Kick-off: suction pool cleaner

Home-pool owners who already run a filter pump want clean floors and walls without buying a robot or putting a cable in the water. We want a suction pool cleaner to sell under our own brand. A contract manufacturer will build it, 20,000 a year, and we will sell the spares.

What it has to do:
- Run on the filter pump alone. It must work from 7 m³/h and stand 0.3 bar of suction. No point on the way from its foot to the hose may have less area than a 25 mm bore, at any moment of its working.
- Travel at 2 m/min or more. It should pick up sand, silt and leaves, climb the walls, turn back at the waterline and not keep repeating one path. Owners need some way to adapt its course to their pool.
- Sink and settle the right way up by itself, in pools up to 3 m deep.
- Get past steps and ladders.
- Take the push-on cuff of a standard 38 mm (1½ inch) pool hose, and not wind the hose up.

Limits:
- Assembled, without hose: 800 mm long, 480 mm wide, 620 mm high, so that it fits the shelf carton. Dry mass at most 2.3 kg.
- People lift it out full of water by the hose, so allow 100 N of pull there. Anything that swings on the outside must take 4 N m against its stops, because the cleaner will get tipped over onto it.
- It lives in chlorinated water, sun and grit for whole seasons.
- Whatever wears on the floor, and whatever can jam, must come out at the poolside without tools.

Cost: 18 US dollars ex works without the hose, with tooling written off over three years. Materials, processes and suppliers are open. Show me which choices serve the cost before any tool is ordered.

# The design

**Making the water do the pushing**

The only power is moving water: 7 m³/h is 1.94 L/s. A turbine with geared wheels would use it, but gears and bearings in sandy water wear, and they cost many pieces. The other way is to stop a moving column of water and let its momentum jerk the cleaner along. With one tube and a flap, every beat would starve the pump and shake the whole hose. With two tubes, shut in turn, one is always open. I take two tubes.

Each tube is 37 mm outside with a 1.8 mm wall, so its bore is 33.4 mm and its area 876 mm². At 1.94 L/s the water runs at 2.2 m/s. A 434 mm tube holds 0.38 kg, so a beat gives up to 0.38 × 2.2 = 0.84 N s. The next column takes that momentum back as it speeds up, so the cleaner gains ground only if the stop is sharp enough to slip the foot and the recovery is not.

The carton sets the tube angle. With this tube length and a foot of 210 mm radius, 45° gives 723 mm of length and 548 mm of height. At 30° the length would be about 830 mm, and at 60° the height about 655 mm; both are over the limit. At 45° each jerk also lifts as hard as it pushes, which lightens the foot.

**One loose part in sandy water**

The valve has to shut one tube, then the other, millions of times in grit. A flap on a pin would grind its bearing. I use a loose acetal wedge whose round apex, 5 mm in radius, lies in a groove with 0.3 mm of radial play. Suction holds it up; with the pump off, cheeks on the baffle plate below keep it in.

The wedge is 25° and its seats form a 40° V, so it swings 15°. On the open side the gap at the far end of the port is 14.2 mm and the chamber is 43 mm wide, which makes about 610 mm². A 25 mm bore has 491 mm². The gap is also narrower than the tube, so water speeds up there and pulls the wedge off its closed seat. I estimate 0.32 N m of lift against 0.13 to 0.24 N m of holding suction at 95 L/min; this has to be tested. The price is that a stiff piece of debris over 14 mm can lodge there. The baffle plate therefore snaps in by two tabs that fingers can pinch from below.

**Holding on, and letting leaves in**

A stiff foot would lose its seal where floor curves into wall. The foot is a 3 mm silicone disc, 420 mm across, with upturned teeth that ride over edges. It turns freely on the body's neck with 1.6 mm of play on the diameter, between two thin HDPE rings, so sand washes through. A separate polyurethane sole takes the wear under the foot. Its eight grooves pass about 640 mm², fed by six 12 mm holes in the disc (679 mm²).

Leaves that ride over the disc would never reach the foot. A soft scoop collects them along two wings and leads them to a window in the body, 40 by 10.9 mm. That window also stops the disc from sucking itself fast. I estimate 120 to 140 N of hold at 95 L/min, which a beat of about 200 N must break. At 7 m³/h the hold grows with the square of the flow, to some 180 to 210 N, but the beat only in proportion to it, to some 245 N, so this thin margin has to be tested. By the same sums the hold overtakes the beat at some 8 to 9.5 m³/h, and 7 is only the least flow. The disc's holes and the window must grow, or a relief valve must cap the flow; neither is in the model yet.

**Turning back at the waterline**

A fixed float would always turn the cleaner the same way. I hang the main float on a pivot between the tubes, so it swings as the cleaner tilts. Its two foam rods displace 208 cm³, about 2.0 N, at 222 mm from the pivot: 0.45 N m with the arms level, less the foam's own weight. The posts are vented, so trim does not depend on trapped air. A small bar clips into the float in four positions and changes where it stops, which gives the owner the adjustment. A 0.16 kg weight under the lower tube keeps that tube down, and a small float near the head carries the hose end.

The 4 N m case: rearward, the bar meets the head float 281 mm from the pivot with 14 N. Over a 93 mm span its 5 by 4 mm acetal section sees 20 MPa, against a yield of about 60. Forward, four lugs at about 8 mm radius share the load, 125 N each on some 11 mm², or 11 MPa; PP yields at about 30.

**The pull of the hose**

The hose turns on an acetal swivel in an HDPE bush. A hand-turned bayonet ring holds it; 100 N on about 79 mm² of lug is 1.3 MPa, where ASA yields at about 40.

Cementing the head to the tubes would be strongest, but a blocked tube could then never be opened from the top. Each tube is pushed into a taper, 0.08 mm tight at its stop, and one acetal band closes the slit mouths of both sockets. Its screw pulls with 150 N, which puts 150 / (1.9 × 5) = 16 MPa of plain tension in the band where it is thinnest; bending at the ears adds to that, and is still to be calculated. I estimate 280 N of grip when new, or 220 N on tubes 0.2 mm under size, and creep may take half.

A slotted screw would keep the owner out of the head at the poolside. This one is headed to order with a 5 mm hexagon, which is pressed into an acetal knob with two wings, 16 mm across. Lead and friction act at about 0.9 mm, so 150 N needs 150 × 0.9 = 135 N mm, or 0.14 N m. That is about 12 N each from finger and thumb, 12 mm apart.

**Tools that draw straight**

At 20,000 a year moulds pay. The body could be moulded whole, but its foot, seats and sockets would need cores that draw at odd angles to each other. The cost aim decides against that: I part it on its plane of symmetry, where every water way lies open to the draw, and weld the halves ultrasonically on a step joint. The seam runs in a shallow groove under the valve seats. The head is split and welded too, with a slide for each socket.

ASA takes the sun on the shells, acetal does most of the moving and snapping, and PP makes the float frame. The disc is pressed. The two tubes are one piece number, sawn from extruded PVC. The pilot weight is sintered. Only the screw is bought, and there is no cable; the owner's hose is the sole connection.

**Putting it together**

Weld the body, put the wedge in through the foot and snap in the baffle. Cement in the tubes. Slide on the weight's collar and hold it 60 mm up while the HDPE bumper strap, which fends off steps and ladders, enters the body; then push the collar home. Cement on the float's saddle and the head float. Push on the finished head, tighten its band with the screw already pressed into its knob, and pin on the main float. Last come the scoop, upper ring, disc, lower ring and sole, all over the foot's flange. In service the sole, disc and wedge come off the same way, by hand.

**Against the brief**

- Size: met, 723 × 420 × 548 mm against 800 × 480 × 620 mm; the float stays inside this through its swing.
- Mass: not shown yet. I estimate 1.9 kg against 2.3 kg; the pieces' volumes times their densities have to be added up.
- Area of a 25 mm bore: met, about 610 mm² against 491 mm² with the wedge on either seat, and about the same over both gaps together in mid-swing.
- 7 m³/h and 2 m/min: to be tested; I expect 2.4 to 3.7 m/min. From some 8 m³/h up it may stick, which must be cured first.
- 0.3 bar of suction: to be tested on the welded shells.
- Pick-up, climbing, turning back, varied course, steps and ladders: to be tested.
- Sinking upright: to be tested. I estimate 1.1 to 1.3 N of weight in water, acting 40 to 55 mm behind the centre of a sole 80 mm in radius. Dry, the cleaner leans back on its strap.
- 3 m depth: to be tested on the foam and the weight's welded pocket.
- 38 mm cuff: met, six barbs from 39.4 to 38.5 mm. The cuff's hold and free turning under pull are to be tested.
- 100 N on the hose: to be tested. The swivel and bayonet have ample margin, but after creep the head's grip could fall to 110 N. This is the weakest joint of those calculated, and the price of a head that comes off. It stays open: if aged samples come near 100 N, the tubes need a positive catch in the head.
- 4 N m on the float: to be tested. Bar and lugs hold by calculation, but the PP arms and the stalk of the head float, which the bar strikes, are still open.
- Chlorine, sun and grit for whole seasons: to be tested. Free chlorine and sun attack acetal, so the loaded band, swivel and locking ring need a proven grade or another plastic before release.
- No tools: sole, disc, wedge and swivel need only fingers, but the force to stretch the soft parts is to be tested. A blockage that has to be cleared through the head should need only fingers too: the knob opens the band with about 0.14 N m, and the bumper strap's barb behind the head's fin, on a prong 1.4 mm thick and 12 mm long, bends in under about 7 N. But the barb faces the head across a gap of about 5 mm, between fins 11 mm apart, so whether a fingertip or nail can reach it has to be tested. Whether wet fingers can tighten the band again to 150 N, with grit in its thread, has to be tested.
- 18 dollars: not costed. Before any tool is ordered it needs prices for the pieces, and the tooling spread over 60,000 cleaners. The straight-draw halves, the common sawn tube and the pinless valve serve it.

design.py (build123d, millimetres) builds the pieces and their assembly, and ends with product, the parts list, where each made piece names the folder of its shop programs. Part 1 of 2:

FILE: design.py
"""Twin-tube suction pool cleaner. The filter pump draws water through it; a loose wedge shuts the two drive tubes in turn, and each water hammer jerks it along."""
import functools
import math

from build123d import *


# ---- Layout. The rake is the frame of the tubes: its z runs up the tubes, its x towards the lower tube.
LEAN, RAKE_Z = 45, 35
RAKE = Location((0, 0, RAKE_Z), (0, 90 - LEAN, 0))
RAKE_SIDE = Plane(RAKE * Location(Plane.XZ))
WALL, DRAFT = 2.5, 0.6
LAP, LAP_PLAY = 1.5, 0.1  # step joint of the welded shells: its lip bottoms as the weld closes, so that the bores come to size
DIRECTOR_W, DIRECTOR_H, DIRECTOR_IN = 0.5, 0.35, 0.8  # energy director of the ultrasonic welds, drawn as moulded, and how far it lies under the skin
TUBE_R, TUBE_WALL, TUBE_X = 18.5, 1.8, 25.5
TUBE_START, TUBE_END = 122, 556  # depth in the sockets
TUBE_BORE_R = TUBE_R - TUBE_WALL
SEAT_R = TUBE_R + 0.1  # the sockets and sleeves on a tube
SOCKET_R = 21.25
APEX_AT, COLLAR_AT, PIVOT_AT, CAPSULE_AT, BAND_AT, HEAD_AT = 103, 145, 219, 511, 537, 558  # stations up the rake
APEX = (RAKE * Pos(0, 0, APEX_AT)).position
APEX_SIDE = RAKE_SIDE.shift_origin(APEX)

# ---- Main body
BODY_MOUTH = 150
# Rows of a barrel: station, its back, the corner of its ridge (x, y), the corner of its facet (x, y), its inner edge, and how crisp the corners are
UPPER_BARREL = [(136, 45, (45, 8), (33.5, 19.5), 6, 0.7), (119, 47, (44.5, 12.5), (32.5, 21), 5, 0.8), (100, 46.5, (43, 13), (31.5, 21.7), 2, 1), (70, 45, (42, 13), (32.5, 21.7), 2, 1), (36, 44.5, (41.5, 13.5), (34, 21.7), 2, 1), (0, 44.5, (41.5, 14.5), (36, 21.7), 2, 1)]
LOWER_BARREL = [(136, 45, (45, 8), (33.5, 19.5), 6, 0.7), (119, 47, (45.5, 13), (33, 21), 5, 0.8), (100, 47, (45.5, 15), (35, 21.7), 2, 1), (78, 44.5, (43.5, 15), (35, 21.7), 2, 1), (54, 39.5, (38.5, 14), (31, 21), 2, 1), (30, 33, (32, 13), (26, 19), 2, 1)]
FACETS = [[(-6, 102), (-30, 102, 9), (-31.5, 40), (-22, 40)], [(6, 102), (30, 102, 9), (31.5, 62), (22, 62)]]  # a flat on each barrel, beside the panel
FACET_Y = 22.5
PANEL_Y, PANEL_EDGE_R = 24, 1
SEAT_ANGLE, APEX_R, APEX_PLAY = 20, 5, 0.3
PORT_FROM, PORT_TO, PORT_Y = 14, 54, 16.5  # along each seat
RELIEF_W, RELIEF_H = 3, 0.25  # the seam lies in a groove, below the seats and the wedge's bearing
PANEL_FRONT = (-24.5, -11)  # x of the panel's front edge at the foot and at the top
NOSE = [(36, -36, 8), (76.5, -24, 18)]  # z, front and rear of the hood over the scoop's mouth
NOSE_Y, NOSE_LIP_Z = 22.8, 38.5
MOUTH_Y = 20  # half width of the leaf mouth, which also keeps the disc from sucking fast on the floor
SCOOP_KEY = (-39, 2)  # front and half width of the web between the lower ribs that centres the scoop
NECK_R = 46
LOWER_FLANGE = (67, 62, 7.4, 11)  # radius, flat at the front, from z, to z
UPPER_FLANGE = (55, 51, 23.4, 27)
RIB_CENTRE, RIB_T, RIB_Y = (5, -125), 2.4, 29  # the ribs round the waist are arcs about one centre
RIBS = [(201.5, -35, 106, -33, 14), (193, 60, 100, -30, 14), (184, 56, 93.5, -30, 14), (172.5, -42, 81, -40, 14), (166.4, -43, 60, -41, 22)]  # radius, from x, to x, nose, half width of the tip
RIB_TAPER_X = 54
BADGE_R, BADGE_H, BADGE_CORNERS = (176.5, 197), 1.2, [(-5, 76), (13, 46), (48, 42), (62, 72)]
TAB_W, TAB_TIP_Z, CATCH_Z, BARB = 12, 3.5, 12.4, 1.2  # catches of the baffle plate

# ---- Flow valve and baffle plate
# The gap beside the seated wedge is a venturi, 610 mm2 at the port against 876 in the tube: at 95 L/min it lifts the wedge with 0.32 N m against 0.13 to 0.24 on the shut port
VALVE_L, VALVE_ANGLE, VALVE_Y, VALVE_WALL = 72, 12.5, 20.8, 3
VALVE_SWING = 2 * (SEAT_ANGLE - VALVE_ANGLE)
BAFFLE_R, BAFFLE_Z = NECK_R - WALL - 0.15, 21.4
BAFFLE_OPENING = (-37, 17, 17)  # front, rear, half width: ahead of the wedge, so that the flow starts it
CHEEK_Y, CHEEK_X, CHEEK_H = (18.4, 21), (10, 35), 38

# ---- Disc, slip rings and sole
DISC_R, DISC_T, DISC_HOLE_R = 210, 3, NECK_R + 0.8
HUB_R, HUB_Z = 69, (15.5, 21.6)
DISC_CROWN, DISC_RIM_R = (130, 13), 194  # a point on the dome; where it stands on the floor
DISC_VENTS, DISC_VENT_RINGS = 6, ((90, 6), (145, 4))  # staggered holes that let the water under the disc: radius of each ring and of its holes; the sole holds the inner ring off the floor
TEETH, TOOTH_Z, TOOTH_ROOT_R, TOOTH_GAP = 36, 13, 202, (15, 24)
SLIP_R, WIDE_SLIP_R, SLIP_T = 55, 65, 1.4
SOLE_R, SOLE_H, SOLE_MOUTH_R, SOLE_LIP_R = 80, 13.8, 44, 60
SOLE_GROOVES, SOLE_GROOVE_W, SOLE_GROOVE_H = 8, 14, 5.9

# ---- Leaf scoop
SCOOP_Z, SCOOP_CROWN_R, SKIRT_Z = 46.3, 1000, 16
SCOOP_FRONT = [(-124, 0), (-120, 33), (-107, 64), (-84, 105), (-77, 150), (-72, 182)]
SCOOP_REAR = [(-20, 0), (-22, 35), (-28, 76), (-33, 112), (-41, 148), (-56, 179)]
SCOOP_TIP, SCOOP_EDGE_R, SCOOP_RIB_H = (-63, 186), 2, 0.7
SCOOP_RIBS = [((-106, 64), (-25, 37)), ((-84, 105), (-29, 84)), ((-76, 153), (-38, 139))]
SCOOP_OPEN = (31, 150, -68)  # its rear skirt runs between these two y; the wing is open from there to this x at its tip
TIE_R, TIE_Y, TIE_END = (168, 171), 30, 60  # the scoop's strap, a closed loop round the body's waist
TIE_BACK = (49.4, 55)  # where it lies on the side panels' rear edges, and behind the lower barrel

# ---- Weight collar
COLLAR_H, BAND_WALL, BEAD = 24, 2.2, 0.9
COLLAR_PLAN = [(-TUBE_X, 24), (2, 32), (45, 30)]  # centres and radii
POCKET_R, POCKET_X = 24, 36
LID_T, LID_LEDGE = 2, 1  # the lid lies in a rebate of the pocket
WEIGHT_Z, WEIGHT_PLAY = (LID_T + 0.5, COLLAR_H - WALL), 0.3
LID_DIMPLES = [(62, 0), (58, 15), (58, -15)]

# ---- Pivot saddle and pins
YOKE_R, YOKE_H, BOSS_R, BOSS_Y = 46, 23, 10.5, 48.2
STOP_R, STOP_ANGLE, STOP_Y = 5.7, 20, 45.9  # two lugs inside each eye and their notches: inner radius, half angle and face
PIN_R, JOURNAL_R, PIN_HEAD_R, PIN_HEAD_H = 3.8, 4.6, 6.3, 2
PIN_BOSS_Y, PIN_BARB, PIN_SLIT = 36, 0.7, (3.6, 4)  # inner face of the pin's boss; the slit between the prongs at its root and its tip
DECK_X, CRADLE_Y = -7, 12
SLEEVE_PAD = (55, 95, -26, 0.9)  # a raised panel on each side of the sleeve: from angle, to angle, its foot and height

# ---- Dive float: its origin is the pivot
POST_X, POST_Y, POST_Z, POST_R, POST_WALL = 12.5, 80, (150, 290.5), (18.7, 20), 2
POST_RINGS, ARM_RINGS, RING_H = (160, 179, 210, 250, 279), (33, 45, 62, 82, 105, 130), 0.9
ARM = [(14.5, 0, 51.6, 8.6, 2.8), (26, -0.5, 55.5, 9.3, 9.3), (153, 7, 80, 14, 14)]  # z, centre and half axes at the eye, the knee and the post
CHANNEL_Z, CHANNEL_WALL = 17.5, 2.8  # the arms are hollow at the back
EYE_R, EYE_Y = 10.5, (48.6, 53)
BRIDGE_Z, BRIDGE_X, BRIDGE_R, BRIDGE_FLARE, BRIDGE_SECTION = (156, 281), -19, 45, 28, (6.5, 5)
BRIDGE_END_Y, GROOVE_H = 60.5, 4.4
BRIDGE_SLOT = (53, 57.5, 2.6)  # a window at each end of a bridge: from y, to y, height
BAR_W, BAR_T, BAR_HUMP_R = 5, 4, 15.5
BAR_XS, BAR_Y = (-28, -22), 46.6  # two pairs of holes, with the hump either way: four positions
BAR_FORK, PIP_R, PIP_H, PIP_FLANK = (9, 2.2), 1.4, 0.9, 30  # length and width of the slit in each end of the bar, and its conical pips with their half angle
CAP_R, CAP_Z, VENT_R = 21.8, (-2.5, 2), 1.5
CAP_BEAD = 0.5  # the caps snap over a bead round the top of each post
FOAM_R, POST_FOAM_L, FLOAT_FOAM_L = 15.5, 137.5, 39
FLOAT_FORWARD, FLOAT_BACK = 45, 32.5  # from upright: square to the tubes, and back until the steering bar lies on the head float

# ---- Head float
CAPSULE_X, CAPSULE_R, CAPSULE_HALF, CAPSULE_WALL = -78.5, 19.5, 32.5, 2
CAPSULE_JOINT_R, TONGUE_W = CAPSULE_R - CAPSULE_WALL + 0.3, 16  # snap joint of its halves
CLIP_Z = (-8, 19.4)  # its ring stands against the head's socket

# ---- Head: its origin is under the shelf
HEAD_MOUTH, BEND_Z, BEND_R = -27, 10, 20.9
SHELF_UNDER, SHELF_OVER = (0.4, -0.3), (WALL, WALL + 0.7)  # the shelf's faces at the seam and at its ends; the step joint and the energy director run between them
LOBE_Z, LOBE_R, LOBE_SECTION = 56, 30.5, (29, 20.5)
HEAD_NECK_R, HEAD_FLANGE_R, HEAD_FLANGE_Z, HEAD_TOP = 24.5, 28.5, 98, 109.5
HEAD_FINS, HEAD_FIN_T = [(-16.5, 64), (-2.5, 64), (11.5, 62)], 3  # station, reach
FIN_Y, BAND_H, BAND_T, BAND_WAIST, WAIST_R = 14, 5, 2.4, 12.5, 5
BAND_FLANK, WAIST_WEB, EAR_ROOT_R = 35, 4, 15  # slope of the flanks beside the waist, thickness of its web, and the fillet at each ear
BAND_SLIT, WAIST_ROOM = 5, 1.2  # under the screw, and for the waist to draw in; the screw is tightened to 150 N
SOCKET_FIT = (0.18, -0.04)  # radial play of a tube at the mouth and at the stop
SOCKET_SLIT = (2, 8, 13)  # width, and length on the outer and the inner side of each socket's mouth
JAW_SLIT = (1.5, 2)  # across each socket, under the band: its width, and how far outside the tube's axis it ends
EAR_Y, EAR_R = (11.2, 17.5), 4  # the band's ears, on each side of the strap
SCREW_X, SCREW_Z, SCREW_Y, SCREW_D, SCREW_L = 49.8, -1.5, -15, 2.9, 38  # the tapping screw across them: its axis, the seat of its knob, its size
SCREW_HEX, KNOB_FOOT, KNOB_Z, KNOB_R = (5, 2.3), 6, (-2.1, 6), 8  # flats and height of the screw's head; the knob's foot below it, and its wings, which pass clear of the band's gusset

# ---- Swivel
INSERT_L, INSERT_T, SWIVEL_PLAY, SWIVEL_END_PLAY = 11, 1.5, 0.3, 0.3
INSERT_R = HEAD_NECK_R - WALL - 0.15
THRUST_R, THRUST_T = 23, 2.2  # the swivel's flange, between the insert and the locking ring
BARREL_R, LOCK_LIP_Z = INSERT_R - INSERT_T - SWIVEL_PLAY, INSERT_T + THRUST_T + SWIVEL_END_PLAY
SPIGOT_R, SPIGOT_TIP, SPIGOT_STEPS = (19.7, 19.25), 39.5, 6  # barbs for the cuff of a 38 mm (1 1/2 inch) pool hose: crests 39.4 to 38.5 across
CUFF_STOP_R, CUFF_STOP_Z, SPIGOT_BORE_R = 21, 7.5, 16.3  # the cuff stops on the swivel, clear of the locking ring
LOCK_R, LOCK_L, LOCK_RIBS = 29.3, 7.7, 36
LUG_R, LUG_Y, LUG_Z = HEAD_NECK_R + 1.7, (12, 21.5), (-5, -2.2)  # the four lugs of the locking ring's bayonet
LEDGE, LOCK_TURN, DETENT = (27, 63.5, 67), 45, 0.3  # angles at which each ledge begins, and its stop begins and ends

# ---- Bumper strap, on the rake
STRAP_X, STRAP_W, STRAP_T = 55, 16, 4.8
STRAP_ENDS, STRAP_BENDS = (53.8, 567.8), (94, 524)  # its ends stand on the last fins
STRAP_LEAVES, STRAP_BARBS = 30, ((61.1, -1), (556.9, 1))
STRAP_BARB, STRAP_PRONG = 1.2, (1.4, 12, 1.8)  # each barb stands on a prong: its thickness, its length behind the barb, the slit
STRAP_SHOULDER = 83  # a knock pushes it against the body's first fin
STRAP_CURVE = [(104, 182), (129, 252), (133, 300), (116, 360), (86, 424), (64, 478)]


# ---- Sketches and solids that several pieces use
def sin(angle):
    return math.sin(math.radians(angle))


def cos(angle):
    return math.cos(math.radians(angle))


def tan(angle):
    return math.tan(math.radians(angle))


def outline(plane, *corners):
    """A polygon on a plane; a corner (x, y, r) is rounded."""
    with BuildSketch(plane) as sketch:
        with BuildLine():
            Polyline(*[corner[:2] for corner in corners], close=True)
        make_face()
        for x, y, radius in [corner for corner in corners if len(corner) > 2]:
            fillet(sketch.vertices().sort_by_distance((x, y, 0))[0], radius)
    return Face(sketch.sketch.face().wrapped if sketch.sketch.face().normal_at().dot(plane.z_dir) > 0 else (-sketch.sketch.face()).wrapped)


def box(plane, x0, x1, y0, y1):
    return outline(plane, (x0, y0), (x1, y0), (x1, y1), (x0, y1))


def turned(*corners, at=Location()):
    """A solid of revolution about z, from corners (radius, z)."""
    with BuildPart() as solid:
        revolve(outline(Plane.XZ, *corners), Axis.Z)
    return at * solid.part


def sector(radius, start, end):
    arc = Edge.make_circle(radius, start_angle=start, end_angle=end)
    return Face(Wire([arc, Edge.make_line(arc @ 1, (0, 0)), Edge.make_line((0, 0), arc @ 0)]))


def drafted(face, half, draft=DRAFT):
    """A prism that is largest on its sketch, the parting plane, and runs half to each side."""
    plane = Plane(face.face())
    with BuildPart() as solid:
        extrude(plane.location.inverse() * face.face(), half, taper=draft)
        mirror(about=Plane.XY)
    return plane.location * solid.part


def notch(face, half):
    """A cutter that widens from its sketch to each side, so that what it leaves has draft."""
    plane = Plane(face.face())
    with BuildPart() as solid:
        extrude(Pos(0, 0, -half) * plane.location.inverse() * face.face(), half / cos(DRAFT), taper=DRAFT)
        split(bisect_by=Plane.XY, keep=Keep.BOTTOM)
        mirror(about=Plane.XY)
    return plane.location * solid.part


def smooth_section(plane, x0, corners, x1, crispness):
    """A section that is symmetric about x, from x0 to x1, with a curve in each corner. A crispness of 0.55 rounds it fully, 1 hardly."""
    corners = [Vector(corner) for corner in corners]
    stops = [Vector(x0, 0), *[(a + b) / 2 for a, b in zip(corners, corners[1:])], Vector(x1, 0)]
    curves = [(a, a + (corner - a) * k, b + (corner - b) * k, b) for a, corner, b, k in zip(stops, corners, stops[1:], crispness)]
    curves += [[Vector(p.X, -p.Y) for p in points[::-1]] for points in curves[::-1]]
    return plane * Wire([Edge.make_bezier(*points) for points in curves])


def waist_band(inner, outer, front, rear, y=0):
    """Seen from the side: a band between two arcs about the ribs' centre. Those that hold the scoop run level ahead of it."""
    x, z = RIB_CENTRE
    start, edges = max(front, x) if inner < BADGE_R[0] else front, []
    on = lambda radius, at: (at, y, z + math.sqrt(radius ** 2 - (max(at, start) - x) ** 2))
    for radius, way in ((inner, 1), (outer, -1)):
        level = [Edge.make_line(*[on(radius, front), on(radius, start)][::way])] if front < start else []
        arc = Edge.make_three_point_arc(*[on(radius, start), on(radius, (start + rear) / 2), on(radius, rear)][::way])
        end = rear if way > 0 else front
        edges += [*level, arc][::way] + [Edge.make_line(on(radius, end), on(inner + outer - radius, end))]
    return Wire(edges)


def wedge(plane, radius, angle, length):
    """A V with a round apex on the plane's origin, opening along -y."""
    with BuildSketch(plane) as sketch:
        with BuildLine():
            shoulder = Vector(radius * cos(angle), radius * sin(angle))
            end = shoulder + Vector(sin(angle), -cos(angle)) * length
            ThreePointArc(shoulder, (0, radius), (-shoulder.X, shoulder.Y))
            Polyline((-shoulder.X, shoulder.Y), (-end.X, end.Y), end, shoulder)
        make_face()
    return sketch.sketch


def director(path, up):
    """An energy director: a sharp ridge along a closed, flat path, with its base sunk in the face that it stands on."""
    points = []
    for edge in path.order_edges():
        bend = (edge % 0).get_angle(edge % 0.5) + (edge % 0.5).get_angle(edge % 1)
        points += [point for point in edge.positions([k / n for n in [1 + int(math.sqrt(edge.length * bend) / 4)] for k in range(n)]) if not points or (point - points[-1]).length > 1]
    rings = []
    for before, point, after in zip(points[-1:] + points, points, points[1:] + points[:1]):
        arrives, leaves = (point - before).normalized().cross(up), (after - point).normalized().cross(up)
        side = (arrives + leaves) / (1 + arrives.dot(leaves)) * DIRECTOR_W * 0.625
        rings.append([point - side - up * DIRECTOR_H / 4, point + side - up * DIRECTOR_H / 4, point + up * DIRECTOR_H])
    return Solid(Shell([Face(Wire.make_polygon([a[k - 1], a[k], b[k], b[k - 1]])) for a, b in zip(rings[-1:] + rings, rings) for k in range(3)])).fix()


def shell_half(skin, form, room, seam, lip):
    """The half of a hollow body on the seam's +z side: with the lip and the energy director of its step joint, or with the rebate. form(inset) is the body without its ribs."""
    with BuildPart() as half:
        add(skin)
        split(bisect_by=seam)
        add(room, mode=Mode.SUBTRACT)
        section = lambda inset: form(inset) & (seam * Face.make_rect(2000, 2000))
        if lip:
            rims = [face for face in half.faces().filter_by(seam) if abs(seam.to_local_coords(face.center()).Z) < 0.01]
            over_rims = extrude(Pos(seam.z_dir) * Sketch(rims), 2, dir=-seam.z_dir, mode=Mode.PRIVATE)
            extrude((Sketch(rims) & section(WALL / 2 + LAP_PLAY)).faces(), LAP, dir=-seam.z_dir)
            add([director(path, -seam.z_dir) & over_rims for path in section(DIRECTOR_IN).wires()])
        else:
            extrude(section(WALL / 2).faces(), LAP, dir=seam.z_dir, mode=Mode.SUBTRACT)
    return half.part


# ---- Main body
def barrel(rows, side, inset):
    sections = []
    for at, back, ridge, facet, inner, crisp in rows:
        corners = [Vector(ridge[0] - inset, ridge[1] - inset / 2), Vector(facet[0] - inset / 2, facet[1] - inset), Vector(inner + inset + 0.4, facet[1] - inset)]
        sections.append(smooth_section(Plane(RAKE * Pos(0, 0, at)), side * (back - inset), [(side * c.X, c.Y) for c in corners], side * (inner + inset), [crisp, crisp, crisp - 0.15]))
    return Solid.make_loft(sections)


@functools.cache
def chamber(inset):
    """The V-shaped valve chamber and the duct from it down to the foot."""
    foot_z = UPPER_FLANGE[3] - WALL - inset
    side = wedge(APEX_SIDE, APEX_R + WALL - inset, SEAT_ANGLE, 200) & outline(Plane.XZ, (PANEL_FRONT[0] + inset, foot_z), (100, foot_z), (100, 130), (PANEL_FRONT[1] + inset, 130), (PANEL_FRONT[1] + inset, NOSE[1][0]))
    solid = drafted(side.face(), PANEL_Y - inset)
    panels = solid.faces().sort_by(Axis.Y)
    return solid if inset else solid.fillet(PANEL_EDGE_R, panels[0].edges() + panels[-1].edges())


def flange(radius, flat, z0, z1, lead=0):
    return drafted(box(Plane.XZ, -flat, radius + 2, z0, z1), radius + 2) & turned((0, z0 - 1), *([(radius - lead - 1, z0 - 1), (radius, z0 + lead)] if lead else [(radius, z0 - 1)]), (radius, z1 + 1), (0, z1 + 1))


@functools.cache
def body_ducts(inset):
    """The two barrels that lead from the seats to the sockets."""
    with BuildPart() as ducts:
        add(barrel(UPPER_BARREL, -1, inset))
        add(notch(box(Plane.XZ, -60, 40, -20, NOSE[1][0] - 2 + inset), PANEL_Y), mode=Mode.SUBTRACT)
        add(barrel(LOWER_BARREL, 1, inset))
    return ducts.part


def nose(inset):
    sections = [smooth_section(Plane.XY.offset(z), front + inset, [(front + inset + 0.5, NOSE_Y - inset), (rear, NOSE_Y - inset)], rear, [0.6, 0.6]) for z, front, rear in NOSE]
    return Solid.make_loft(sections, ruled=True) & drafted(box(Plane.XZ, -60, 40, NOSE_LIP_Z + inset, NOSE[1][0] - 1 - 1.2 * inset), PANEL_Y)


def scoop_mouth():
    # A window in the chamber's front wall, under the nose
    return drafted(box(Plane.XZ, PANEL_FRONT[0] - 1, PANEL_FRONT[0] + 8, UPPER_FLANGE[3] + 0.3, NOSE_LIP_Z - 0.3), MOUTH_Y)


def waist_rib(radius, front, rear, nose_x, tip_y):
    """A rib round the body's waist, which runs out as a fin for the strap."""
    bands = []
    for y in (-RIB_Y - 1, 0, RIB_Y + 1):
        loss = abs(y) * tan(DRAFT)
        bands.append(waist_band(radius - RIB_T / 2 + loss, radius + RIB_T / 2 - loss, front + loss, rear - 3 * loss, y))
    side = [(nose_x + 0.5, RIB_Y, RIB_Y - 3), (RIB_TAPER_X, RIB_Y, 8), (rear + 1, tip_y)]
    with BuildPart() as rib:
        add(Solid.make_loft(bands, ruled=True))
        extrude(outline(Plane.XY, (nose_x, 0), *[(x, -y, *r) for x, y, *r in side], *side[::-1]), 100, mode=Mode.INTERSECT)
    return rib.part


def badge_outline(inset):
    with BuildSketch() as sketch:
        with Locations(RIB_CENTRE):
            Circle(BADGE_R[1] - inset)
            Circle(BADGE_R[0] + inset, mode=Mode.SUBTRACT)
        add(outline(Plane.XY, *[(x + way * 1.2 * inset, z) for (x, z), way in zip(BADGE_CORNERS, (1, 1, -1, -1))]), mode=Mode.INTERSECT)
        fillet(sketch.vertices(), 3 - inset)
    return sketch.sketch


def body_strap_slot():
    half = STRAP_T / 2 + 0.2
    return drafted(box(RAKE_SIDE, STRAP_X - half, STRAP_X + half, STRAP_ENDS[0] + 2, STRAP_BENDS[0]), STRAP_W / 2 + 0.3, 1)


@functools.cache
def body_form(inset):
    """The body without its ribs, smaller all round by inset."""
    with BuildPart() as form:
        add(body_ducts(inset))
        add([chamber(inset), nose(inset)])
        radius, low = SOCKET_R - inset, APEX_AT + 8
        for side in (-1, 1):
            add(turned((0, low), (radius - 3, low), (radius, low + 12), (radius, BODY_MOUTH - 0.6), (TUBE_R - 1, BODY_MOUTH + 0.3), (0, BODY_MOUTH + 0.3), at=RAKE * Pos(side * TUBE_X, 0, 0)))
        add(flange(NECK_R - inset, NECK_R + 2, LOWER_FLANGE[2] + 1, UPPER_FLANGE[3] - 0.1 - inset))
    return form.part


@functools.cache
def body_room():
    # The water's way through the body
    with BuildPart() as room:
        add(body_ducts(WALL))
        add(chamber(0), mode=Mode.SUBTRACT)
        for side in (-1, 1):
            axis = RAKE * Pos(side * TUBE_X, 0, 0)
            add(turned((0, TUBE_START - 2), (SEAT_R, TUBE_START - 2), (SEAT_R, BODY_MOUTH - 1.5), (SEAT_R + 1, BODY_MOUTH + 1), (0, BODY_MOUTH + 1), at=axis))  # socket with its lead-in
            add(turned((TUBE_BORE_R, TUBE_START - 0.4), (TUBE_BORE_R, TUBE_START - 1.2), (SOCKET_R, TUBE_START - 4), (SOCKET_R, TUBE_START + 0.55), at=axis), mode=Mode.SUBTRACT)  # stop for the tube
            seat = Plane(APEX_SIDE.location * Rot(0, 0, side * SEAT_ANGLE) * Rot(0, side * 90, 0))
            lean = PORT_Y * tan(3)
            port = outline(seat.offset(APEX_R - 1), (0, -PORT_FROM), (PORT_Y, -PORT_FROM - lean, 9), (PORT_Y, -PORT_TO + lean, 6), (0, -PORT_TO), (-PORT_Y, -PORT_TO + lean, 6), (-PORT_Y, -PORT_FROM - lean, 9))
            extrude(port, WALL + 1.3)
        add([chamber(WALL), nose(WALL)])
        with BuildSketch(APEX_SIDE) as groove:
            Circle(APEX_R + APEX_PLAY)
        add(drafted(groove.sketch, PANEL_Y - WALL))
        add(drafted(wedge(APEX_SIDE.offset(LAP), APEX_R + APEX_PLAY + RELIEF_H, SEAT_ANGLE, VALVE_L + 1).face(), RELIEF_W / 2))
        add(flange(NECK_R - WALL, NECK_R, 0, UPPER_FLANGE[3] - WALL))
        recess = turned((0, CATCH_Z - 0.25), (NECK_R - WALL + BARB + 0.2, CATCH_Z - 0.25), (NECK_R - WALL + BARB + 0.2, CATCH_Z + 5), (0, CATCH_Z + 5))
        add(recess & drafted(box(Plane.XZ, -TAB_W / 2 - 1.5, TAB_W / 2 + 1.5, 0, BAFFLE_Z), NECK_R))  # catches
    return room.part


@functools.cache
def body_skin():
    with BuildPart() as skin:
        add(body_form(0))
        add([flange(*LOWER_FLANGE, lead=1.5), flange(*UPPER_FLANGE)])
        for corners in FACETS:
            facet = extrude(outline(RAKE_SIDE.offset(FACET_Y - 3), *corners), 3, mode=Mode.PRIVATE)
            add([facet, facet.mirror(Plane.XZ)])
        add([waist_rib(*rib) for rib in RIBS])
        add([scoop_mouth(), body_strap_slot()], mode=Mode.SUBTRACT)
        low, high = [RIB_CENTRE[1] + rib[0] for rib in (RIBS[-1], RIBS[-2])]
        add(drafted(box(Plane.XZ, SCOOP_KEY[0], SCOOP_KEY[0] + 6.5, low, high), SCOOP_KEY[1]))
        # Web, cross rib and boss between the sockets
        gap = TUBE_X - TUBE_R - 1
        add(drafted(box(RAKE_SIDE, -gap, gap, BODY_MOUTH - 21, BODY_MOUTH - 3), WALL / 2 + 0.3))
        add(drafted(box(RAKE_SIDE, -12, 12, APEX_AT + 9, APEX_AT + 11.4), 16))
        with BuildSketch(APEX_SIDE) as boss:
            with Locations((0, 10.2)):
                Circle(2.2)
        add(drafted(boss.sketch, 18))
        with BuildSketch(Plane.XZ.offset(PANEL_Y - 0.5)) as badge:  # frame of the badge
            add(badge_outline(0))
            add(badge_outline(1.8), mode=Mode.SUBTRACT)
        frame = extrude(badge.sketch, BADGE_H + 0.5, dir=(0, -1, 0))
        add(frame.mirror(Plane.XZ))
    return skin.part


def make_body_left():
    with BuildPart() as body:
        add(shell_half(body_skin(), body_form, body_room(), Plane.XZ.reverse(), lip=True))
    return body.part


def make_body_right():
    with BuildPart() as body:
        add(shell_half(body_skin(), body_form, body_room(), Plane.XZ, lip=False))
    return body.part


# ---- Flow valve and baffle plate
def make_flow_valve():
    # A hollow wedge with a web in the middle and its origin in the centre of its apex
    with BuildPart() as valve:
        radius = APEX_R - 0.03
        with BuildSketch() as side:
            add(wedge(Plane.XY, radius, VALVE_ANGLE, VALVE_L + 5))
            Circle(VALVE_L, mode=Mode.INTERSECT)
            fillet(side.vertices().sort_by(Axis.Y)[:2], 1.5)
        add(drafted(side.sketch, VALVE_Y))
        with BuildSketch(Plane.XY.offset(VALVE_Y)) as pocket:
            add(wedge(Plane.XY, radius - VALVE_WALL + 0.4, VALVE_ANGLE, VALVE_L))
            Circle(VALVE_L - VALVE_WALL + 0.4, mode=Mode.INTERSECT)
            fillet(pocket.vertices().sort_by(Axis.Y)[:2], 1)
        hollow = drafted(pocket.sketch, VALVE_Y - VALVE_WALL / 2)
        add([hollow, hollow.mirror(Plane.XY)], mode=Mode.SUBTRACT)
    return valve.part


def baffle_slits():
    return [drafted(box(Plane.XY, *sorted((side * TAB_W / 2, side * (TAB_W / 2 + 2))), BAFFLE_R - 5, BAFFLE_R + 3), BAFFLE_Z) for side in (-1, 1)]


def make_baffle_plate():
    # Closes the foot but for an offset opening, and its cheeks keep the wedge in; it comes out when the two tabs below the foot are pinched
    with BuildPart() as baffle:
        top, barb = BAFFLE_Z + WALL, NECK_R - WALL + BARB
        add(turned((0, BAFFLE_Z), (BAFFLE_R - 2.1, BAFFLE_Z), (BAFFLE_R - 1.9, CATCH_Z), (BAFFLE_R, CATCH_Z), (BAFFLE_R - 0.2, top - 0.7), (BAFFLE_R - 0.8, top), (0, top)))
        front, rear, half = BAFFLE_OPENING
        extrude(outline(Plane.XY, (front, -half, 12), (rear, -half, 5), (rear, half, 5), (front, half, 12)), 40, mode=Mode.SUBTRACT)
        extrude(box(Plane.XY.offset(top), *CHEEK_X, *CHEEK_Y), CHEEK_H, taper=DRAFT)
        tab = turned((BAFFLE_R - 1.9, CATCH_Z), (BAFFLE_R - 1.75, TAB_TIP_Z), (BAFFLE_R - 0.15, TAB_TIP_Z), (BAFFLE_R, CATCH_Z), (barb, CATCH_Z), (barb - 0.05, CATCH_Z + 0.6), (BAFFLE_R - 0.5, CATCH_Z + 5))
        add(tab & extrude(box(Plane.XY, -TAB_W / 2 - 1, TAB_W / 2 + 1, 0, NECK_R), BAFFLE_Z, mode=Mode.PRIVATE))
        add(baffle_slits(), mode=Mode.SUBTRACT)
        split(bisect_by=Plane.XZ.reverse())
        mirror(about=Plane.XZ)
        with BuildSketch(APEX_SIDE):
            Circle(VALVE_L + 0.6)
        extrude(amount=30, both=True, mode=Mode.SUBTRACT)
    return baffle.part


# ---- Disc, slip rings and sole
def disc_line(rise):
    """The disc's section, rise above its underside: hub, dome, and the rim that turns up."""
    with BuildLine(Plane.XZ) as line:
        ThreePointArc((HUB_R, HUB_Z[0] + 2.2 + rise), (DISC_CROWN[0], DISC_CROWN[1] - DISC_T + rise), (DISC_RIM_R - 10, rise))
        Polyline((DISC_RIM_R - 10, rise), (DISC_RIM_R + 2 - rise / 3, rise), (TOOTH_ROOT_R + 1 - rise * 0.7, 4.5 + rise * 0.8), (DISC_R - rise, TOOTH_Z - 1.8 + rise * 0.6))
    return line.edges()


def make_disc():
    """Smooth underneath, with its rim on the floor."""
    with BuildPart() as disc:
        with BuildSketch() as section:
            with BuildLine():
                under, over = [[Plane.XZ.location.inverse() * edge for edge in disc_line(rise)] for rise in (0, DISC_T)]
                add(under + over)
                Line(Wire(under) @ 1, Wire(over) @ 1)
                Polyline(Wire(under) @ 0, (HUB_R - 4, HUB_Z[0]), (DISC_HOLE_R, HUB_Z[0]), (DISC_HOLE_R, HUB_Z[1]), (SLIP_R + 2, HUB_Z[1]), Wire(over) @ 0)
            make_face()
        revolve(Plane.XZ * section.face(), Axis.Z)
        root, tip = TOOTH_GAP
        gap = outline(Plane.XY.offset(-1), (TOOTH_ROOT_R, -root / 2, 2), (DISC_R + 2, -tip / 2 - 1), (DISC_R + 2, tip / 2 + 1), (TOOTH_ROOT_R, root / 2, 2))
        with PolarLocations(0, TEETH, 180 / TEETH):
            add(extrude(gap, TOOTH_Z + 2, mode=Mode.PRIVATE), mode=Mode.SUBTRACT)
        for row, (radius, hole) in enumerate(DISC_VENT_RINGS):
            with PolarLocations(radius, DISC_VENTS, row * 180 / DISC_VENTS):
                Cylinder(hole, 2 * HUB_Z[1], mode=Mode.SUBTRACT)
    return disc.part


def slit_washer(radius):
    # A thrust washer, slit so that it winds into the foot's groove
    with BuildPart() as ring:
        with BuildSketch():
            Circle(radius)
            Circle(NECK_R + 0.4, mode=Mode.SUBTRACT)
            Rectangle(radius + 1, 3, align=(Align.MIN, Align.CENTER), mode=Mode.SUBTRACT)
        extrude(amount=SLIP_T)
    return ring.part


def make_slip_ring():
    return slit_washer(SLIP_R)


def make_wide_slip_ring():
    # Under the disc, on the sole's lip
    return slit_washer(WIDE_SLIP_R)


def make_sole():
    """A soft ring with eight pads; its lip is stretched over the foot's flange."""
    with BuildPart() as sole:
        radius, _, z0, z1 = LOWER_FLANGE
        half, depth = SOLE_GROOVE_W / 2, SOLE_GROOVE_H
        outside = [(SOLE_MOUTH_R, z0), (SOLE_MOUTH_R, 1.5), (SOLE_MOUTH_R + 1, 0), (SOLE_R - 4, 0, 3), (SOLE_R, 4, 4), (SOLE_R, 9, 4), (SOLE_R - 7, SOLE_H - 0.2, 6)]
        add(turned(*outside, (SOLE_LIP_R, SOLE_H, 1.5), (SOLE_LIP_R, z1), (radius + 0.2, z1, 0.5), (radius + 0.2, z0 + 1.4), (radius - 1.2, z0)))
        groove = outline(Plane.YZ, (-half - 1, -1), (half + 1, -1), (half - 1, depth, 1.5), (-half + 1, depth, 1.5))
        with PolarLocations(0, SOLE_GROOVES):
            add(extrude(groove, SOLE_R + 1, mode=Mode.PRIVATE), mode=Mode.SUBTRACT)
        # The rim and the pads are cored out from below
        add(turned((radius + WALL - 0.1, -1), (SOLE_R - 5.5, -1), (SOLE_R - 5.7, 9.5), (SOLE_R - 7.5, z1), (radius + WALL + 0.1, z1)), mode=Mode.SUBTRACT)
        reach, pitch = (half + WALL) / sin(180 / SOLE_GROOVES), 360 / SOLE_GROOVES
        between = outline(Plane.XY.offset(-2), (reach, 0), (SOLE_R, -(SOLE_R - reach) * tan(pitch / 2)), (SOLE_R, (SOLE_R - reach) * tan(pitch / 2)))
        pocket = extrude(between, 10, taper=2, mode=Mode.PRIVATE) & turned((SOLE_MOUTH_R + WALL, -1), (radius + 0.2, -1), (radius, depth), (SOLE_MOUTH_R + WALL + 0.2, depth))
        with PolarLocations(0, SOLE_GROOVES, pitch / 2):
            add(pocket, mode=Mode.SUBTRACT)
    return sole.part


# ---- Leaf scoop
def under_crown(drop):
    """All that lies under the scoop's crown, lowered by drop."""
    return Pos(0, 0, SCOOP_Z - SCOOP_CROWN_R) * Rot(90, 0, 0) * Solid.make_sphere(SCOOP_CROWN_R - drop) & Solid.make_box(460, 460, 100, Plane((-230, -230, -40)))


def over_disc():
    """All that lies under the skirts' lower edge."""
    flange_r, flange_z = UPPER_FLANGE[0] + 2, UPPER_FLANGE[3] + 0.6
    return turned((0, -40), (230, -40), (230, SKIRT_Z), (124, SKIRT_Z), (flange_r + 5, HUB_Z[1] + 2.5), (flange_r, flange_z), (0, flange_z))


def wing(inset, reach=0):
    """The scoop's plan as a drafted prism, smaller all round by inset, with its rear edge moved back by reach."""
    wires = []
    for z in (SKIRT_Z - 2, SCOOP_Z + 3):
        shift = inset + (z - SKIRT_Z) * tan(1.5)
        front, rear = [[Vector(x + move, y, z) for x, y in half] for half, move in ((SCOOP_FRONT, shift), (SCOOP_REAR, reach - shift))]
        front, rear = [[Vector(p.X, -p.Y, z) for p in half[:0:-1]] + half for half in (front, rear)]
        tips = [Vector(SCOOP_TIP[0], side * (SCOOP_TIP[1] - shift), z) for side in (1, -1)]
        wires.append(Wire([Edge.make_spline(front), Edge.make_three_point_arc(front[-1], tips[0], rear[-1]), Edge.make_spline(rear[::-1]), Edge.make_three_point_arc(rear[0], tips[1], front[0])]))
    return Solid.make_loft(wires, ruled=True)


def hood(inset):
    """The solid scoop, with its top edge rounded."""
    solid = wing(inset) & under_crown(inset)
    return solid.fillet(SCOOP_EDGE_R - inset, solid.faces().filter_by(GeomType.SPHERE).edges())


def scoop_hollows(wall):
    """The room under the hood, and its openings: to the body in the middle, and to the pool at each tip."""
    inner, outer, tip = SCOOP_OPEN
    corners = [(-20, outer), (-20, 200), (tip, 200), (tip, outer + 20), (tip + 8, outer)]
    openings = [box(Plane.XY, -40, 0, -inner - 1, inner + 1), *[outline(Plane.XY, *[(x, side * y) for x, y in corners]) for side in (-1, 1)]]
    return (wing(wall) + [drafted(opening, 60, 1) for opening in openings]) & under_crown(wall)


def make_leaf_scoop():
    """A duct over the disc: leaves that ride over the disc slide out along its wings, and go in at the tips to the mouth under the body's nose."""
    with BuildPart() as scoop:
        add(hood(0))
        raised = hood(-SCOOP_RIB_H)
        for front, rear in SCOOP_RIBS:
            for side in (-1, 1):
                a, b = Vector(front[0], side * front[1]), Vector(rear[0], side * rear[1])
                along = Plane(a, x_dir=b - a, z_dir=(0, 0, 1))
                add(drafted(box(along, -10, (b - a).length - 3, -1.5, 1.5), 50, 1) & raised)
        add(scoop_hollows(WALL), mode=Mode.SUBTRACT)
        add(over_disc(), mode=Mode.SUBTRACT)
        # Its strap is buttoned over the foot before the disc goes on, and lies between the body's lower ribs
        loop = Solid.extrude(Face(waist_band(*TIE_R, -26, TIE_END + 1, -TIE_Y - 1)), (0, 2 * TIE_Y + 2, 0))
        add(loop & extrude(outline(Plane.XY, (-30, -TIE_Y), (TIE_END, -TIE_Y, 12), (TIE_END, TIE_Y, 12), (-30, TIE_Y)), 60, mode=Mode.PRIVATE))
        key, nose_x, (corner, back) = SCOOP_KEY[1] + 0.2, NOSE[0][1] + 1.5, TIE_BACK
        side = [(SCOOP_KEY[0] - 0.3, key), (nose_x, key), (nose_x, PANEL_Y, 15), (corner, PANEL_Y, 0.8), (corner, PANEL_Y - 3), (back, PANEL_Y - 10)]
        extrude(outline(Plane.XY, *[(x, -y, *r) for x, y, *r in side], *side[::-1]), 60, mode=Mode.SUBTRACT)
    return scoop.part


# ---- Tubes, weight collar and pivot saddle
def make_drive_tube():
    with BuildPart() as tube:
        with BuildSketch():
            Circle(TUBE_R)
            Circle(TUBE_BORE_R, mode=Mode.SUBTRACT)
        extrude(amount=TUBE_END - TUBE_START)
    return tube.part


def collar_plan(inset, z=0):
    """Three circles in a row, joined by their tangents."""
    circles = [(x, radius - inset) for x, radius in COLLAR_PLAN]
    on = lambda circle, angle, side: (circle[0] + circle[1] * math.cos(angle), side * circle[1] * math.sin(angle))
    turns = [math.acos((a[1] - b[1]) / (b[0] - a[0])) for a, b in zip(circles, circles[1:])]
    with BuildSketch(Plane.XY.offset(z)) as sketch:
        with BuildLine():
            ThreePointArc(on(circles[0], turns[0], 1), on(circles[0], math.pi, 1), on(circles[0], turns[0], -1))
            ThreePointArc(on(circles[2], turns[1], 1), on(circles[2], 0, 1), on(circles[2], turns[1], -1))
            for side in (-1, 1):
                ThreePointArc(*[on(circles[1], angle, side) for angle in (turns[0], sum(turns) / 2, turns[1])])
                for k in (0, 1):
                    Line(on(circles[k], turns[k], side), on(circles[k + 1], turns[k], side))
        make_face()
    return sketch.sketch.face()


def pocket_plan(inset, z=0):
    """The crescent under the lower tube that holds the weight."""
    with BuildSketch(Plane.XY.offset(z)) as sketch:
        add(collar_plan(BAND_WALL + inset))
        with Locations((TUBE_X, 0)):
            Circle(POCKET_R + inset, mode=Mode.SUBTRACT)
        split(bisect_by=Plane.YZ.offset(POCKET_X + inset))
        fillet(sketch.vertices().group_by(Axis.X)[0], 2 - inset / 2)
    return sketch.sketch.face()


def beaded_band(plan, height):
    """The outside of a band with a bead along each edge; plan(inset, z) gives its outline."""
    levels = [(0, -BEAD), (1.2, -BEAD), (1.2 + BEAD, 0), (height - 1.2 - BEAD, 0), (height - 1.2, -BEAD), (height, -BEAD)]
    return Solid.make_loft([plan(inset, z).outer_wire() for z, inset in levels], ruled=True)


def make_weight_collar():
    """A band round both tubes with a deck on top; the pilot weight lies in its pocket."""
    with BuildPart() as collar:
        add(beaded_band(collar_plan, COLLAR_H))
        deck, mouth = COLLAR_H - WALL, BODY_MOUTH - COLLAR_AT + 0.1
        with BuildSketch() as room:
            add(collar_plan(BAND_WALL))
            split(bisect_by=Plane.YZ.offset(POCKET_X - BAND_WALL), keep=Keep.BOTTOM)
            with Locations((TUBE_X, 0)):
                Circle(POCKET_R - BAND_WALL)
        add([drafted(room.sketch, deck), drafted(pocket_plan(0), deck), drafted(pocket_plan(-LID_LEDGE), LID_T)], mode=Mode.SUBTRACT)
        gap = TUBE_X - TUBE_R - 0.3
        extrude(box(Plane.XY.offset(deck), -gap, gap, -1, 1), mouth - deck, taper=DRAFT)  # rib that stands on the sockets
        with Locations((-TUBE_X, 0, 0), (TUBE_X, 0, 0)):
            Cylinder(TUBE_R + 0.25, 3 * COLLAR_H, mode=Mode.SUBTRACT)
    return collar.part


def make_pilot_weight():
    # A crescent that keeps the lower tube down
    with BuildPart() as weight:
        extrude(pocket_plan(WEIGHT_PLAY), WEIGHT_Z[1] - WEIGHT_Z[0], dir=(0, 0, 1))
    return weight.part


def make_weight_lid():
    """Welded on the ledge round the pocket, which it keeps dry. Its three dimples are blind, and their pips press the weight against the deck."""
    with BuildPart() as lid:
        extrude(pocket_plan(0.1 - LID_LEDGE), LID_T, dir=(0, 0, 1))
        add(director(pocket_plan(0.05 - LID_LEDGE / 2, LID_T).outer_wire(), Vector(0, 0, 1)))
        with Locations(*LID_DIMPLES):
            add(turned((0, LID_T - 0.2), (3, LID_T - 0.2), (0.8, WEIGHT_Z[0] + 0.04), (0, WEIGHT_Z[0] + 0.04)))
            Cylinder(2.5, LID_T, mode=Mode.SUBTRACT)
    return lid.part


def tube_seat(z0, z1):
    """The bore of a sleeve on the upper tube: it is cemented at its top and opens to a lead-in below."""
    return turned((0, z0 - 1), (SEAT_R + 1.3, z0 - 1), (SEAT_R + (z1 - z0) * tan(DRAFT), z0 + 1), (SEAT_R, z1), (SEAT_R, z1 + 1), (0, z1 + 1), at=Pos(-TUBE_X, 0, 0))


def cradle(z0, z1):
    """A web from a sleeve on the upper tube, with a shoe on the lower tube that keeps the sleeve from turning. It tapers from z0 to z1."""
    loss = abs(z1 - z0) * tan(DRAFT)
    with BuildPart() as shoe:
        add(turned((TUBE_R + 0.05, z0), (TUBE_R + WALL, z0), (TUBE_R + WALL - loss, z1), (TUBE_R + 0.05 + loss, z1), at=Pos(TUBE_X, 0, 0)))
        extrude(outline(Plane.YZ, (-CRADLE_Y, z0), (CRADLE_Y, z0), (CRADLE_Y - 4, z1), (-CRADLE_Y + 4, z1)), TUBE_X, both=True, mode=Mode.INTERSECT)
        extrude(outline(Plane.YZ, (-WALL / 2, z0), (WALL / 2, z0), (WALL / 2 - loss, z1), (-WALL / 2 + loss, z1)), TUBE_X - TUBE_R - 1, both=True)
    return shoe.part


def yoke_plan(inset, z=0):
    radius = YOKE_R - inset
    with BuildSketch(Plane.XY.offset(z)) as sketch:
        with BuildLine():
            ThreePointArc((0, radius), (-radius, 0), (0, -radius))
            Polyline((0, -radius), (YOKE_H - inset, -radius), (YOKE_H - inset, radius), (0, radius))
        make_face()
    return sketch.sketch.face()

def make_pivot_saddle():
    """A sleeve on the upper tube with a half-round yoke, whose ends carry the dive float. Its origin is the pivot."""
    with BuildPart() as saddle:
        half, foot, inner = YOKE_H / 2, COLLAR_AT + COLLAR_H - PIVOT_AT, YOKE_R - BAND_WALL + 0.2
        add(Pos(0, 0, -half) * beaded_band(yoke_plan, YOKE_H))
        add(drafted(yoke_plan(BAND_WALL, -half), YOKE_H - WALL), mode=Mode.SUBTRACT)
        with BuildSketch(Plane.XZ):  # the yoke ends round about the pivot
            add(box(Plane.XY, 0, 30, -30, 30))
            Circle(half, mode=Mode.SUBTRACT)
        extrude(amount=60, both=True, mode=Mode.SUBTRACT)
        add(notch(outline(Plane.XY, (DECK_X, -inner), (20, -inner), (20, inner), (DECK_X, inner), (DECK_X - 11, 0)), half + 1), mode=Mode.SUBTRACT)  # free edge of the deck
        add(turned((0, foot), (SOCKET_R - 0.2, foot), (SOCKET_R + 0.45, half), (0, half), at=Pos(-TUBE_X, 0, 0)))
        start, end, pad_foot, proud = SLEEVE_PAD
        pad = turned((TUBE_R + 1, pad_foot), (SOCKET_R + proud, pad_foot), (SOCKET_R + proud + 0.4, half - 1), (TUBE_R + 1, half - 1))
        pad = Pos(-TUBE_X, 0, 0) * (pad & drafted(Pos(0, 0, half) * sector(YOKE_R, start, end), half - pad_foot + 1))
        add([pad, pad.mirror(Plane.XZ)])
        add(cradle(half, half - 26))
        add(tube_seat(foot, half), mode=Mode.SUBTRACT)
        with BuildSketch(Plane.XY.offset(STOP_Y - 0.3)) as quarter:  # each lug swings from along the tubes to its stop
            with PolarLocations(0, 2):
                add(sector(half + 0.5, 90 - STOP_ANGLE, 90 + LEAN + FLOAT_FORWARD + STOP_ANGLE))
            Circle(STOP_R - 0.3, mode=Mode.SUBTRACT)
        boss = turned((0, PIN_BOSS_Y), (PIN_R + 2.2, PIN_BOSS_Y), (PIN_R + 2.2, inner + 0.2), (BOSS_R, inner + 0.2), (BOSS_R, BOSS_Y), (0, BOSS_Y))
        for shape, mode in ((boss, Mode.ADD), (extrude(quarter.sketch, 5, mode=Mode.PRIVATE), Mode.SUBTRACT), (pin_hole(), Mode.SUBTRACT)):
            add([Plane.XZ * shape, (Plane.XZ * shape).mirror(Plane.XZ)], mode=mode)
    return saddle.part


def pin_hole():
    return turned((0, PIN_BOSS_Y - 0.5), (PIN_R + 0.08, PIN_BOSS_Y - 0.5), (PIN_R + 0.2, BOSS_Y - 0.4), (PIN_R + 0.6, BOSS_Y + 0.2), (0, BOSS_Y + 0.2))


def make_pivot_pin():
    """Slotted head, and two prongs that snap behind the yoke's boss. Each barb is the shank's own circle set outward, so that it passes the hole when they are pinched. Its origin is under the head."""
    with BuildPart() as pin:
        shoulder, catch = [y - EYE_Y[1] - 0.3 for y in (BOSS_Y, PIN_BOSS_Y - 0.25)]
        add(turned((0, PIN_HEAD_H), (PIN_HEAD_R - 0.6, PIN_HEAD_H - 0.3), (PIN_HEAD_R, PIN_HEAD_H - 0.8), (PIN_HEAD_R, 0.15), (JOURNAL_R, 0), (JOURNAL_R, shoulder + 0.1), (PIN_R, shoulder), (PIN_R, catch - 0.3), (0, catch - 0.3)))
        with Locations((-PIN_BARB, 0), (PIN_BARB, 0)):
            add(turned((0, catch + 0.05), (PIN_R, catch), (PIN_R, catch - 0.6), (PIN_R - 1.3, catch - 3.6), (0, catch - 3.8)))
        root, tip = PIN_SLIT
        add(notch(outline(Plane.XZ, (-tip / 2, catch - 5), (tip / 2, catch - 5), (root / 2, -1.5, 1), (-root / 2, -1.5, 1)), PIN_HEAD_R), mode=Mode.SUBTRACT)
        add(notch(box(Plane.XZ, -0.9, 0.9, PIN_HEAD_H - 1.2, PIN_HEAD_H + 1), PIN_HEAD_R + 1), mode=Mode.SUBTRACT)
    return pin.part


# ---- Dive float
def arm_at(z):
    """Centre and half axes of an arm at that height."""
    (z0, *low), (z1, *high) = ARM[:2] if z < ARM[1][0] else ARM[1:]
    return [a + (b - a) * (z - z0) / (z1 - z0) for a, b in zip(low, high)]


def post_r(z):
    return POST_R[0] + (POST_R[1] - POST_R[0]) * (z - POST_Z[0]) / (POST_Z[1] - POST_Z[0])


def arm_channel(wall):
    # Each arm is a channel that opens to the rear
    wires = []
    for z in (CHANNEL_Z - 0.5, ARM[1][0], POST_Z[0] - 0.5):
        x, y, long, short = arm_at(z)
        x, half, flare = x - long + short, short - wall, 20 * tan(1)
        wires.append(Wire([Edge.make_three_point_arc((x, y + half, z), (x - half, y, z), (x, y - half, z)), *Wire.make_polygon([(x, y - half, z), (x + 20, y - half - flare, z), (x + 20, y + half + flare, z), (x, y + half, z)], close=False).edges()]))
    return Solid.make_loft(wires, ruled=True)


def post_bore():
    z0, z1 = POST_Z
    floor = z0 + POST_WALL + 0.7
    return turned((0, z0 - 3), (VENT_R, z0 - 3), (VENT_R, floor), (post_r(z0) - POST_WALL - 1, floor), (post_r(z0) - POST_WALL - 0.15, floor + 1), (post_r(z1) - POST_WALL, z1), (post_r(z1) - POST_WALL, z1 + 1), (0, z1 + 1), at=Pos(POST_X, POST_Y, 0))


def bridge_leg(distance):
    """A place on a bridge's leg, so far from the end of its arc; its x points outward."""
    return Pos(BRIDGE_X, 0, 0) * Rot(0, 0, 90 + BRIDGE_FLARE) * Pos(BRIDGE_R, -distance, 0)


def bridge_sweep(section):
    """A section (x outward, y up) run along half a bridge."""
    face = bridge_leg(0) * (Plane.XZ * section)
    with BuildPart() as run:
        revolve(face, Axis((BRIDGE_X, 0, 0), (0, 0, 1)), 90 - BRIDGE_FLARE)
        extrude(face, 70, dir=bridge_leg(1).position - bridge_leg(0).position)
    return run.part


def bridge_slot():
    y0, y1, high = BRIDGE_SLOT
    return extrude(box(Plane.YZ.offset(-36), y0, y1, -high / 2, high / 2), 30, taper=DRAFT, mode=Mode.PRIVATE)


def bridge_half():
    """A channel that opens inward; a web and a gusset tie it to the post."""
    across, high = BRIDGE_SECTION
    with BuildSketch() as section:
        Ellipse(across, high)
    groove = outline(Plane.XY, (across - 3.2, -GROOVE_H / 2 + 0.1, 0.6), (across - 3.2, GROOVE_H / 2 - 0.1, 0.6), (-across - 1, GROOVE_H / 2 + 0.3), (-across - 1, -GROOVE_H / 2 - 0.3))
    with BuildPart() as bridge:
        add(bridge_sweep(section.face()))
        extrude(outline(Plane.XY, (-80, -1), (POST_X, -1), (POST_X, BRIDGE_END_Y + 1.5), (-80, BRIDGE_END_Y - 1.5)), 10, both=True, mode=Mode.INTERSECT)
        inside = extrude(outline(Plane.XY, (-80, -1), (POST_X + 1, -1), (POST_X + 1, BRIDGE_END_Y - 2), (-80, BRIDGE_END_Y - 4.5)), 10, both=True, mode=Mode.PRIVATE)
        add(bridge_sweep(groove) & inside, mode=Mode.SUBTRACT)
        add(bridge_slot(), mode=Mode.SUBTRACT)
        web = extrude(outline(Plane.XY, (-14, BRIDGE_END_Y - 2), (POST_X - 2, BRIDGE_END_Y), (POST_X - 14, POST_Y), (POST_X - 18.5, POST_Y - 12)), 5, both=True, mode=Mode.PRIVATE)
        add(web & drafted(box(Plane.YZ.offset(POST_X), 0, 100, -2, 2), 30, 1))
        gusset = extrude(outline(Plane.XY, (-4, BRIDGE_END_Y - 1.7), (POST_X, BRIDGE_END_Y - 1.4), (POST_X, BRIDGE_END_Y + 1.2), (0.5, BRIDGE_END_Y + 0.7)), 6, both=True, mode=Mode.PRIVATE)
        add(gusset & drafted(box(Plane.YZ.offset(POST_X + 1), 0, 100, -high - 0.3, high + 0.3), 30))
    return bridge.part


def bar_holes():
    # For the pips of the steering bar, in the upper bridge
    return [turned((0, -6), (PIP_R + 0.05, -6), (PIP_R + 0.2, 6), (0, 6), at=Pos(x, BAR_Y, BRIDGE_Z[1])) for x in BAR_XS]


def eye_bore():
    return turned((0, EYE_Y[0] - 0.5), (JOURNAL_R + 0.2, EYE_Y[0] - 0.5), (JOURNAL_R + 0.3, EYE_Y[1] + 3), (0, EYE_Y[1] + 3), at=Rot(-90, 0, 0))


def make_dive_float():
    """Two hollow posts on ringed arms, joined by two bridges."""
    with BuildPart() as frame:
        z0, z1 = POST_Z
        rings = [corner for z in POST_RINGS for corner in ((post_r(z), z - 1.1), (post_r(z) + RING_H, z - 0.4), (post_r(z) + RING_H, z + 0.4), (post_r(z), z + 1.1))]
        bead = [(POST_R[1], z1 - 1.4), (POST_R[1] + CAP_BEAD, z1 - 1.3), (POST_R[1] + CAP_BEAD, z1 - 0.9), (POST_R[1] - 0.1, z1)]
        add(turned((0, z0), (post_r(z0) + 0.6, z0), (post_r(z0) + 0.6, z0 + 1.6), (post_r(z0), z0 + 2.2), *rings, *bead, (0, z1), at=Pos(POST_X, POST_Y, 0)))
        add(notch(box(Plane.YZ.offset(ARM[2][1]), 50, 110, z0 - 5, z0 + 0.5), 30), mode=Mode.SUBTRACT)
        # Arm with its rings
        wires = [Plane((x, y, z)) * Wire([Edge.make_ellipse(long, short)]) for z, x, y, long, short in ARM]
        add([Solid.make_loft(pair, ruled=True) for pair in zip(wires, wires[1:])])
        for z in ARM_RINGS:
            x, y, radius, _ = arm_at(z)
            add(turned((0, z - 1.6), (radius + RING_H, z - 0.4), (radius + RING_H, z + 0.4), (0, z + 1.6), at=Pos(x, y, 0)))
        # Eye, with a rib outside and the stop lugs inside
        with BuildSketch(Plane.XZ) as eye:
            Circle(EYE_R)
            add(outline(Plane.XY, (-EYE_R + 0.5, 0), (EYE_R - 0.5, 0), (8, EYE_R + 6), (-8, EYE_R + 6)))
        add(extrude(eye.sketch, 60, both=True, mode=Mode.PRIVATE) & drafted(box(Plane.YZ, *EYE_Y, -20, 30), EYE_R + 1))
        add(drafted(outline(Plane.YZ, (EYE_Y[1] - 1, PIN_HEAD_R + 1), (EYE_Y[1] + 1.2, PIN_HEAD_R + 1), (EYE_Y[1] + 5, ARM[1][0] - 4), (EYE_Y[1] - 1, ARM[1][0] - 4)), 1))
        lug = extrude(Plane.XZ * sector(EYE_R - 0.1, 90 - STOP_ANGLE, 90 + STOP_ANGLE), 60, both=True, mode=Mode.PRIVATE) & drafted(box(Plane.YZ, STOP_Y, EYE_Y[0] + 1, STOP_R, EYE_R + 1), EYE_R)
        add([lug, lug.mirror(Plane.XY)])
        # Channel, with a rib across it behind each ring
        channel = arm_channel(CHANNEL_WALL)
        for z, thick in [(z, 2) for z in ARM_RINGS] + [(CHANNEL_Z - 2, 4), (z0 + 0.5, 4)]:
            channel -= drafted(box(Plane.YZ.offset(-15), 40, 110, z - thick / 2, z + thick / 2), 45)
        add(channel, mode=Mode.SUBTRACT)
        for z in BRIDGE_Z:
            add(Pos(0, 0, z) * bridge_half())
        add([post_bore(), eye_bore(), *bar_holes()], mode=Mode.SUBTRACT)
        mirror(about=Plane.XZ)
    return frame.part


def make_post_cap():
    with BuildPart() as cap:
        (low, high), lip, groove = CAP_Z, POST_R[1] + 0.03, POST_R[1] + CAP_BEAD + 0.05
        catch = [(groove - 0.1, low), (lip, low + 0.7), (lip, low + 1.05), (groove, low + 1.15), (groove - 0.02, 0)]
        add(turned((0, high + 0.6), (CAP_R - 1, high - 0.2), (CAP_R - 0.1, high - 1), (CAP_R, low), *catch, (POST_R[1] - POST_WALL, 0), (0, 0.6)))
        Cylinder(VENT_R, 4 * high, mode=Mode.SUBTRACT)  # lets the air out, so that only the foam lifts
    return cap.part


def make_post_foam():
    # Closed-cell rod in each post
    with BuildPart() as foam:
        Cylinder(FOAM_R, POST_FOAM_L, align=(Align.CENTER, Align.CENTER, Align.MIN))
    return foam.part


def make_steering_bar():
    """A stiff rod with a hump. Its ends are slit, so that their conical pips click into the bridge and out again."""
    with BuildPart() as bar:
        end, bend, top, tip = BAR_Y + PIP_R + 0.3, 5, BAR_T / 2 + PIP_H, PIP_R - PIP_H * tan(PIP_FLANK)
        with BuildLine() as path:
            Line((0, -end), (0, -BAR_HUMP_R - bend))
            RadiusArc((0, -BAR_HUMP_R - bend), (-bend, -BAR_HUMP_R), -bend)
            ThreePointArc((-bend, -BAR_HUMP_R), (-bend - BAR_HUMP_R, 0), (-bend, BAR_HUMP_R))
            RadiusArc((-bend, BAR_HUMP_R), (0, BAR_HUMP_R + bend), -bend)
            Line((0, BAR_HUMP_R + bend), (0, end))
        with BuildSketch(Plane.XZ.offset(end)):
            RectangleRounded(BAR_W, BAR_T, 0.8)
        sweep(path=path.wire())
        with Locations((0, -BAR_Y), (0, BAR_Y)):
            add(turned((0, -top), (tip, -top), (PIP_R, -BAR_T / 2), (PIP_R, BAR_T / 2), (tip, top), (0, top)))
        add(bar_slits(), mode=Mode.SUBTRACT)
    return bar.part


def bar_slits():
    length, width = BAR_FORK
    return [drafted(box(Plane.XZ.offset(side * (BAR_Y + 2)), -BAR_W, BAR_W, -width / 2, width / 2), length + 2) for side in (-1, 1)]


# ---- Head float
def capsule_dome(inset, z0):
    """One end of the capsule, from z0 up."""
    radius, top = CAPSULE_R - inset, CAPSULE_HALF - inset
    return turned((0, z0), (radius, z0), (radius - 0.4, top - 1.5, radius - 3.5), (0, top))


def foam_stop():
    # A collar in each dome that the foam bears on
    z0, z1 = FLOAT_FOAM_L / 2, CAPSULE_HALF - CAPSULE_WALL
    return turned((6, z0), (7.2, z0), (7.4, z1 - 0.5), (5.8, z1))
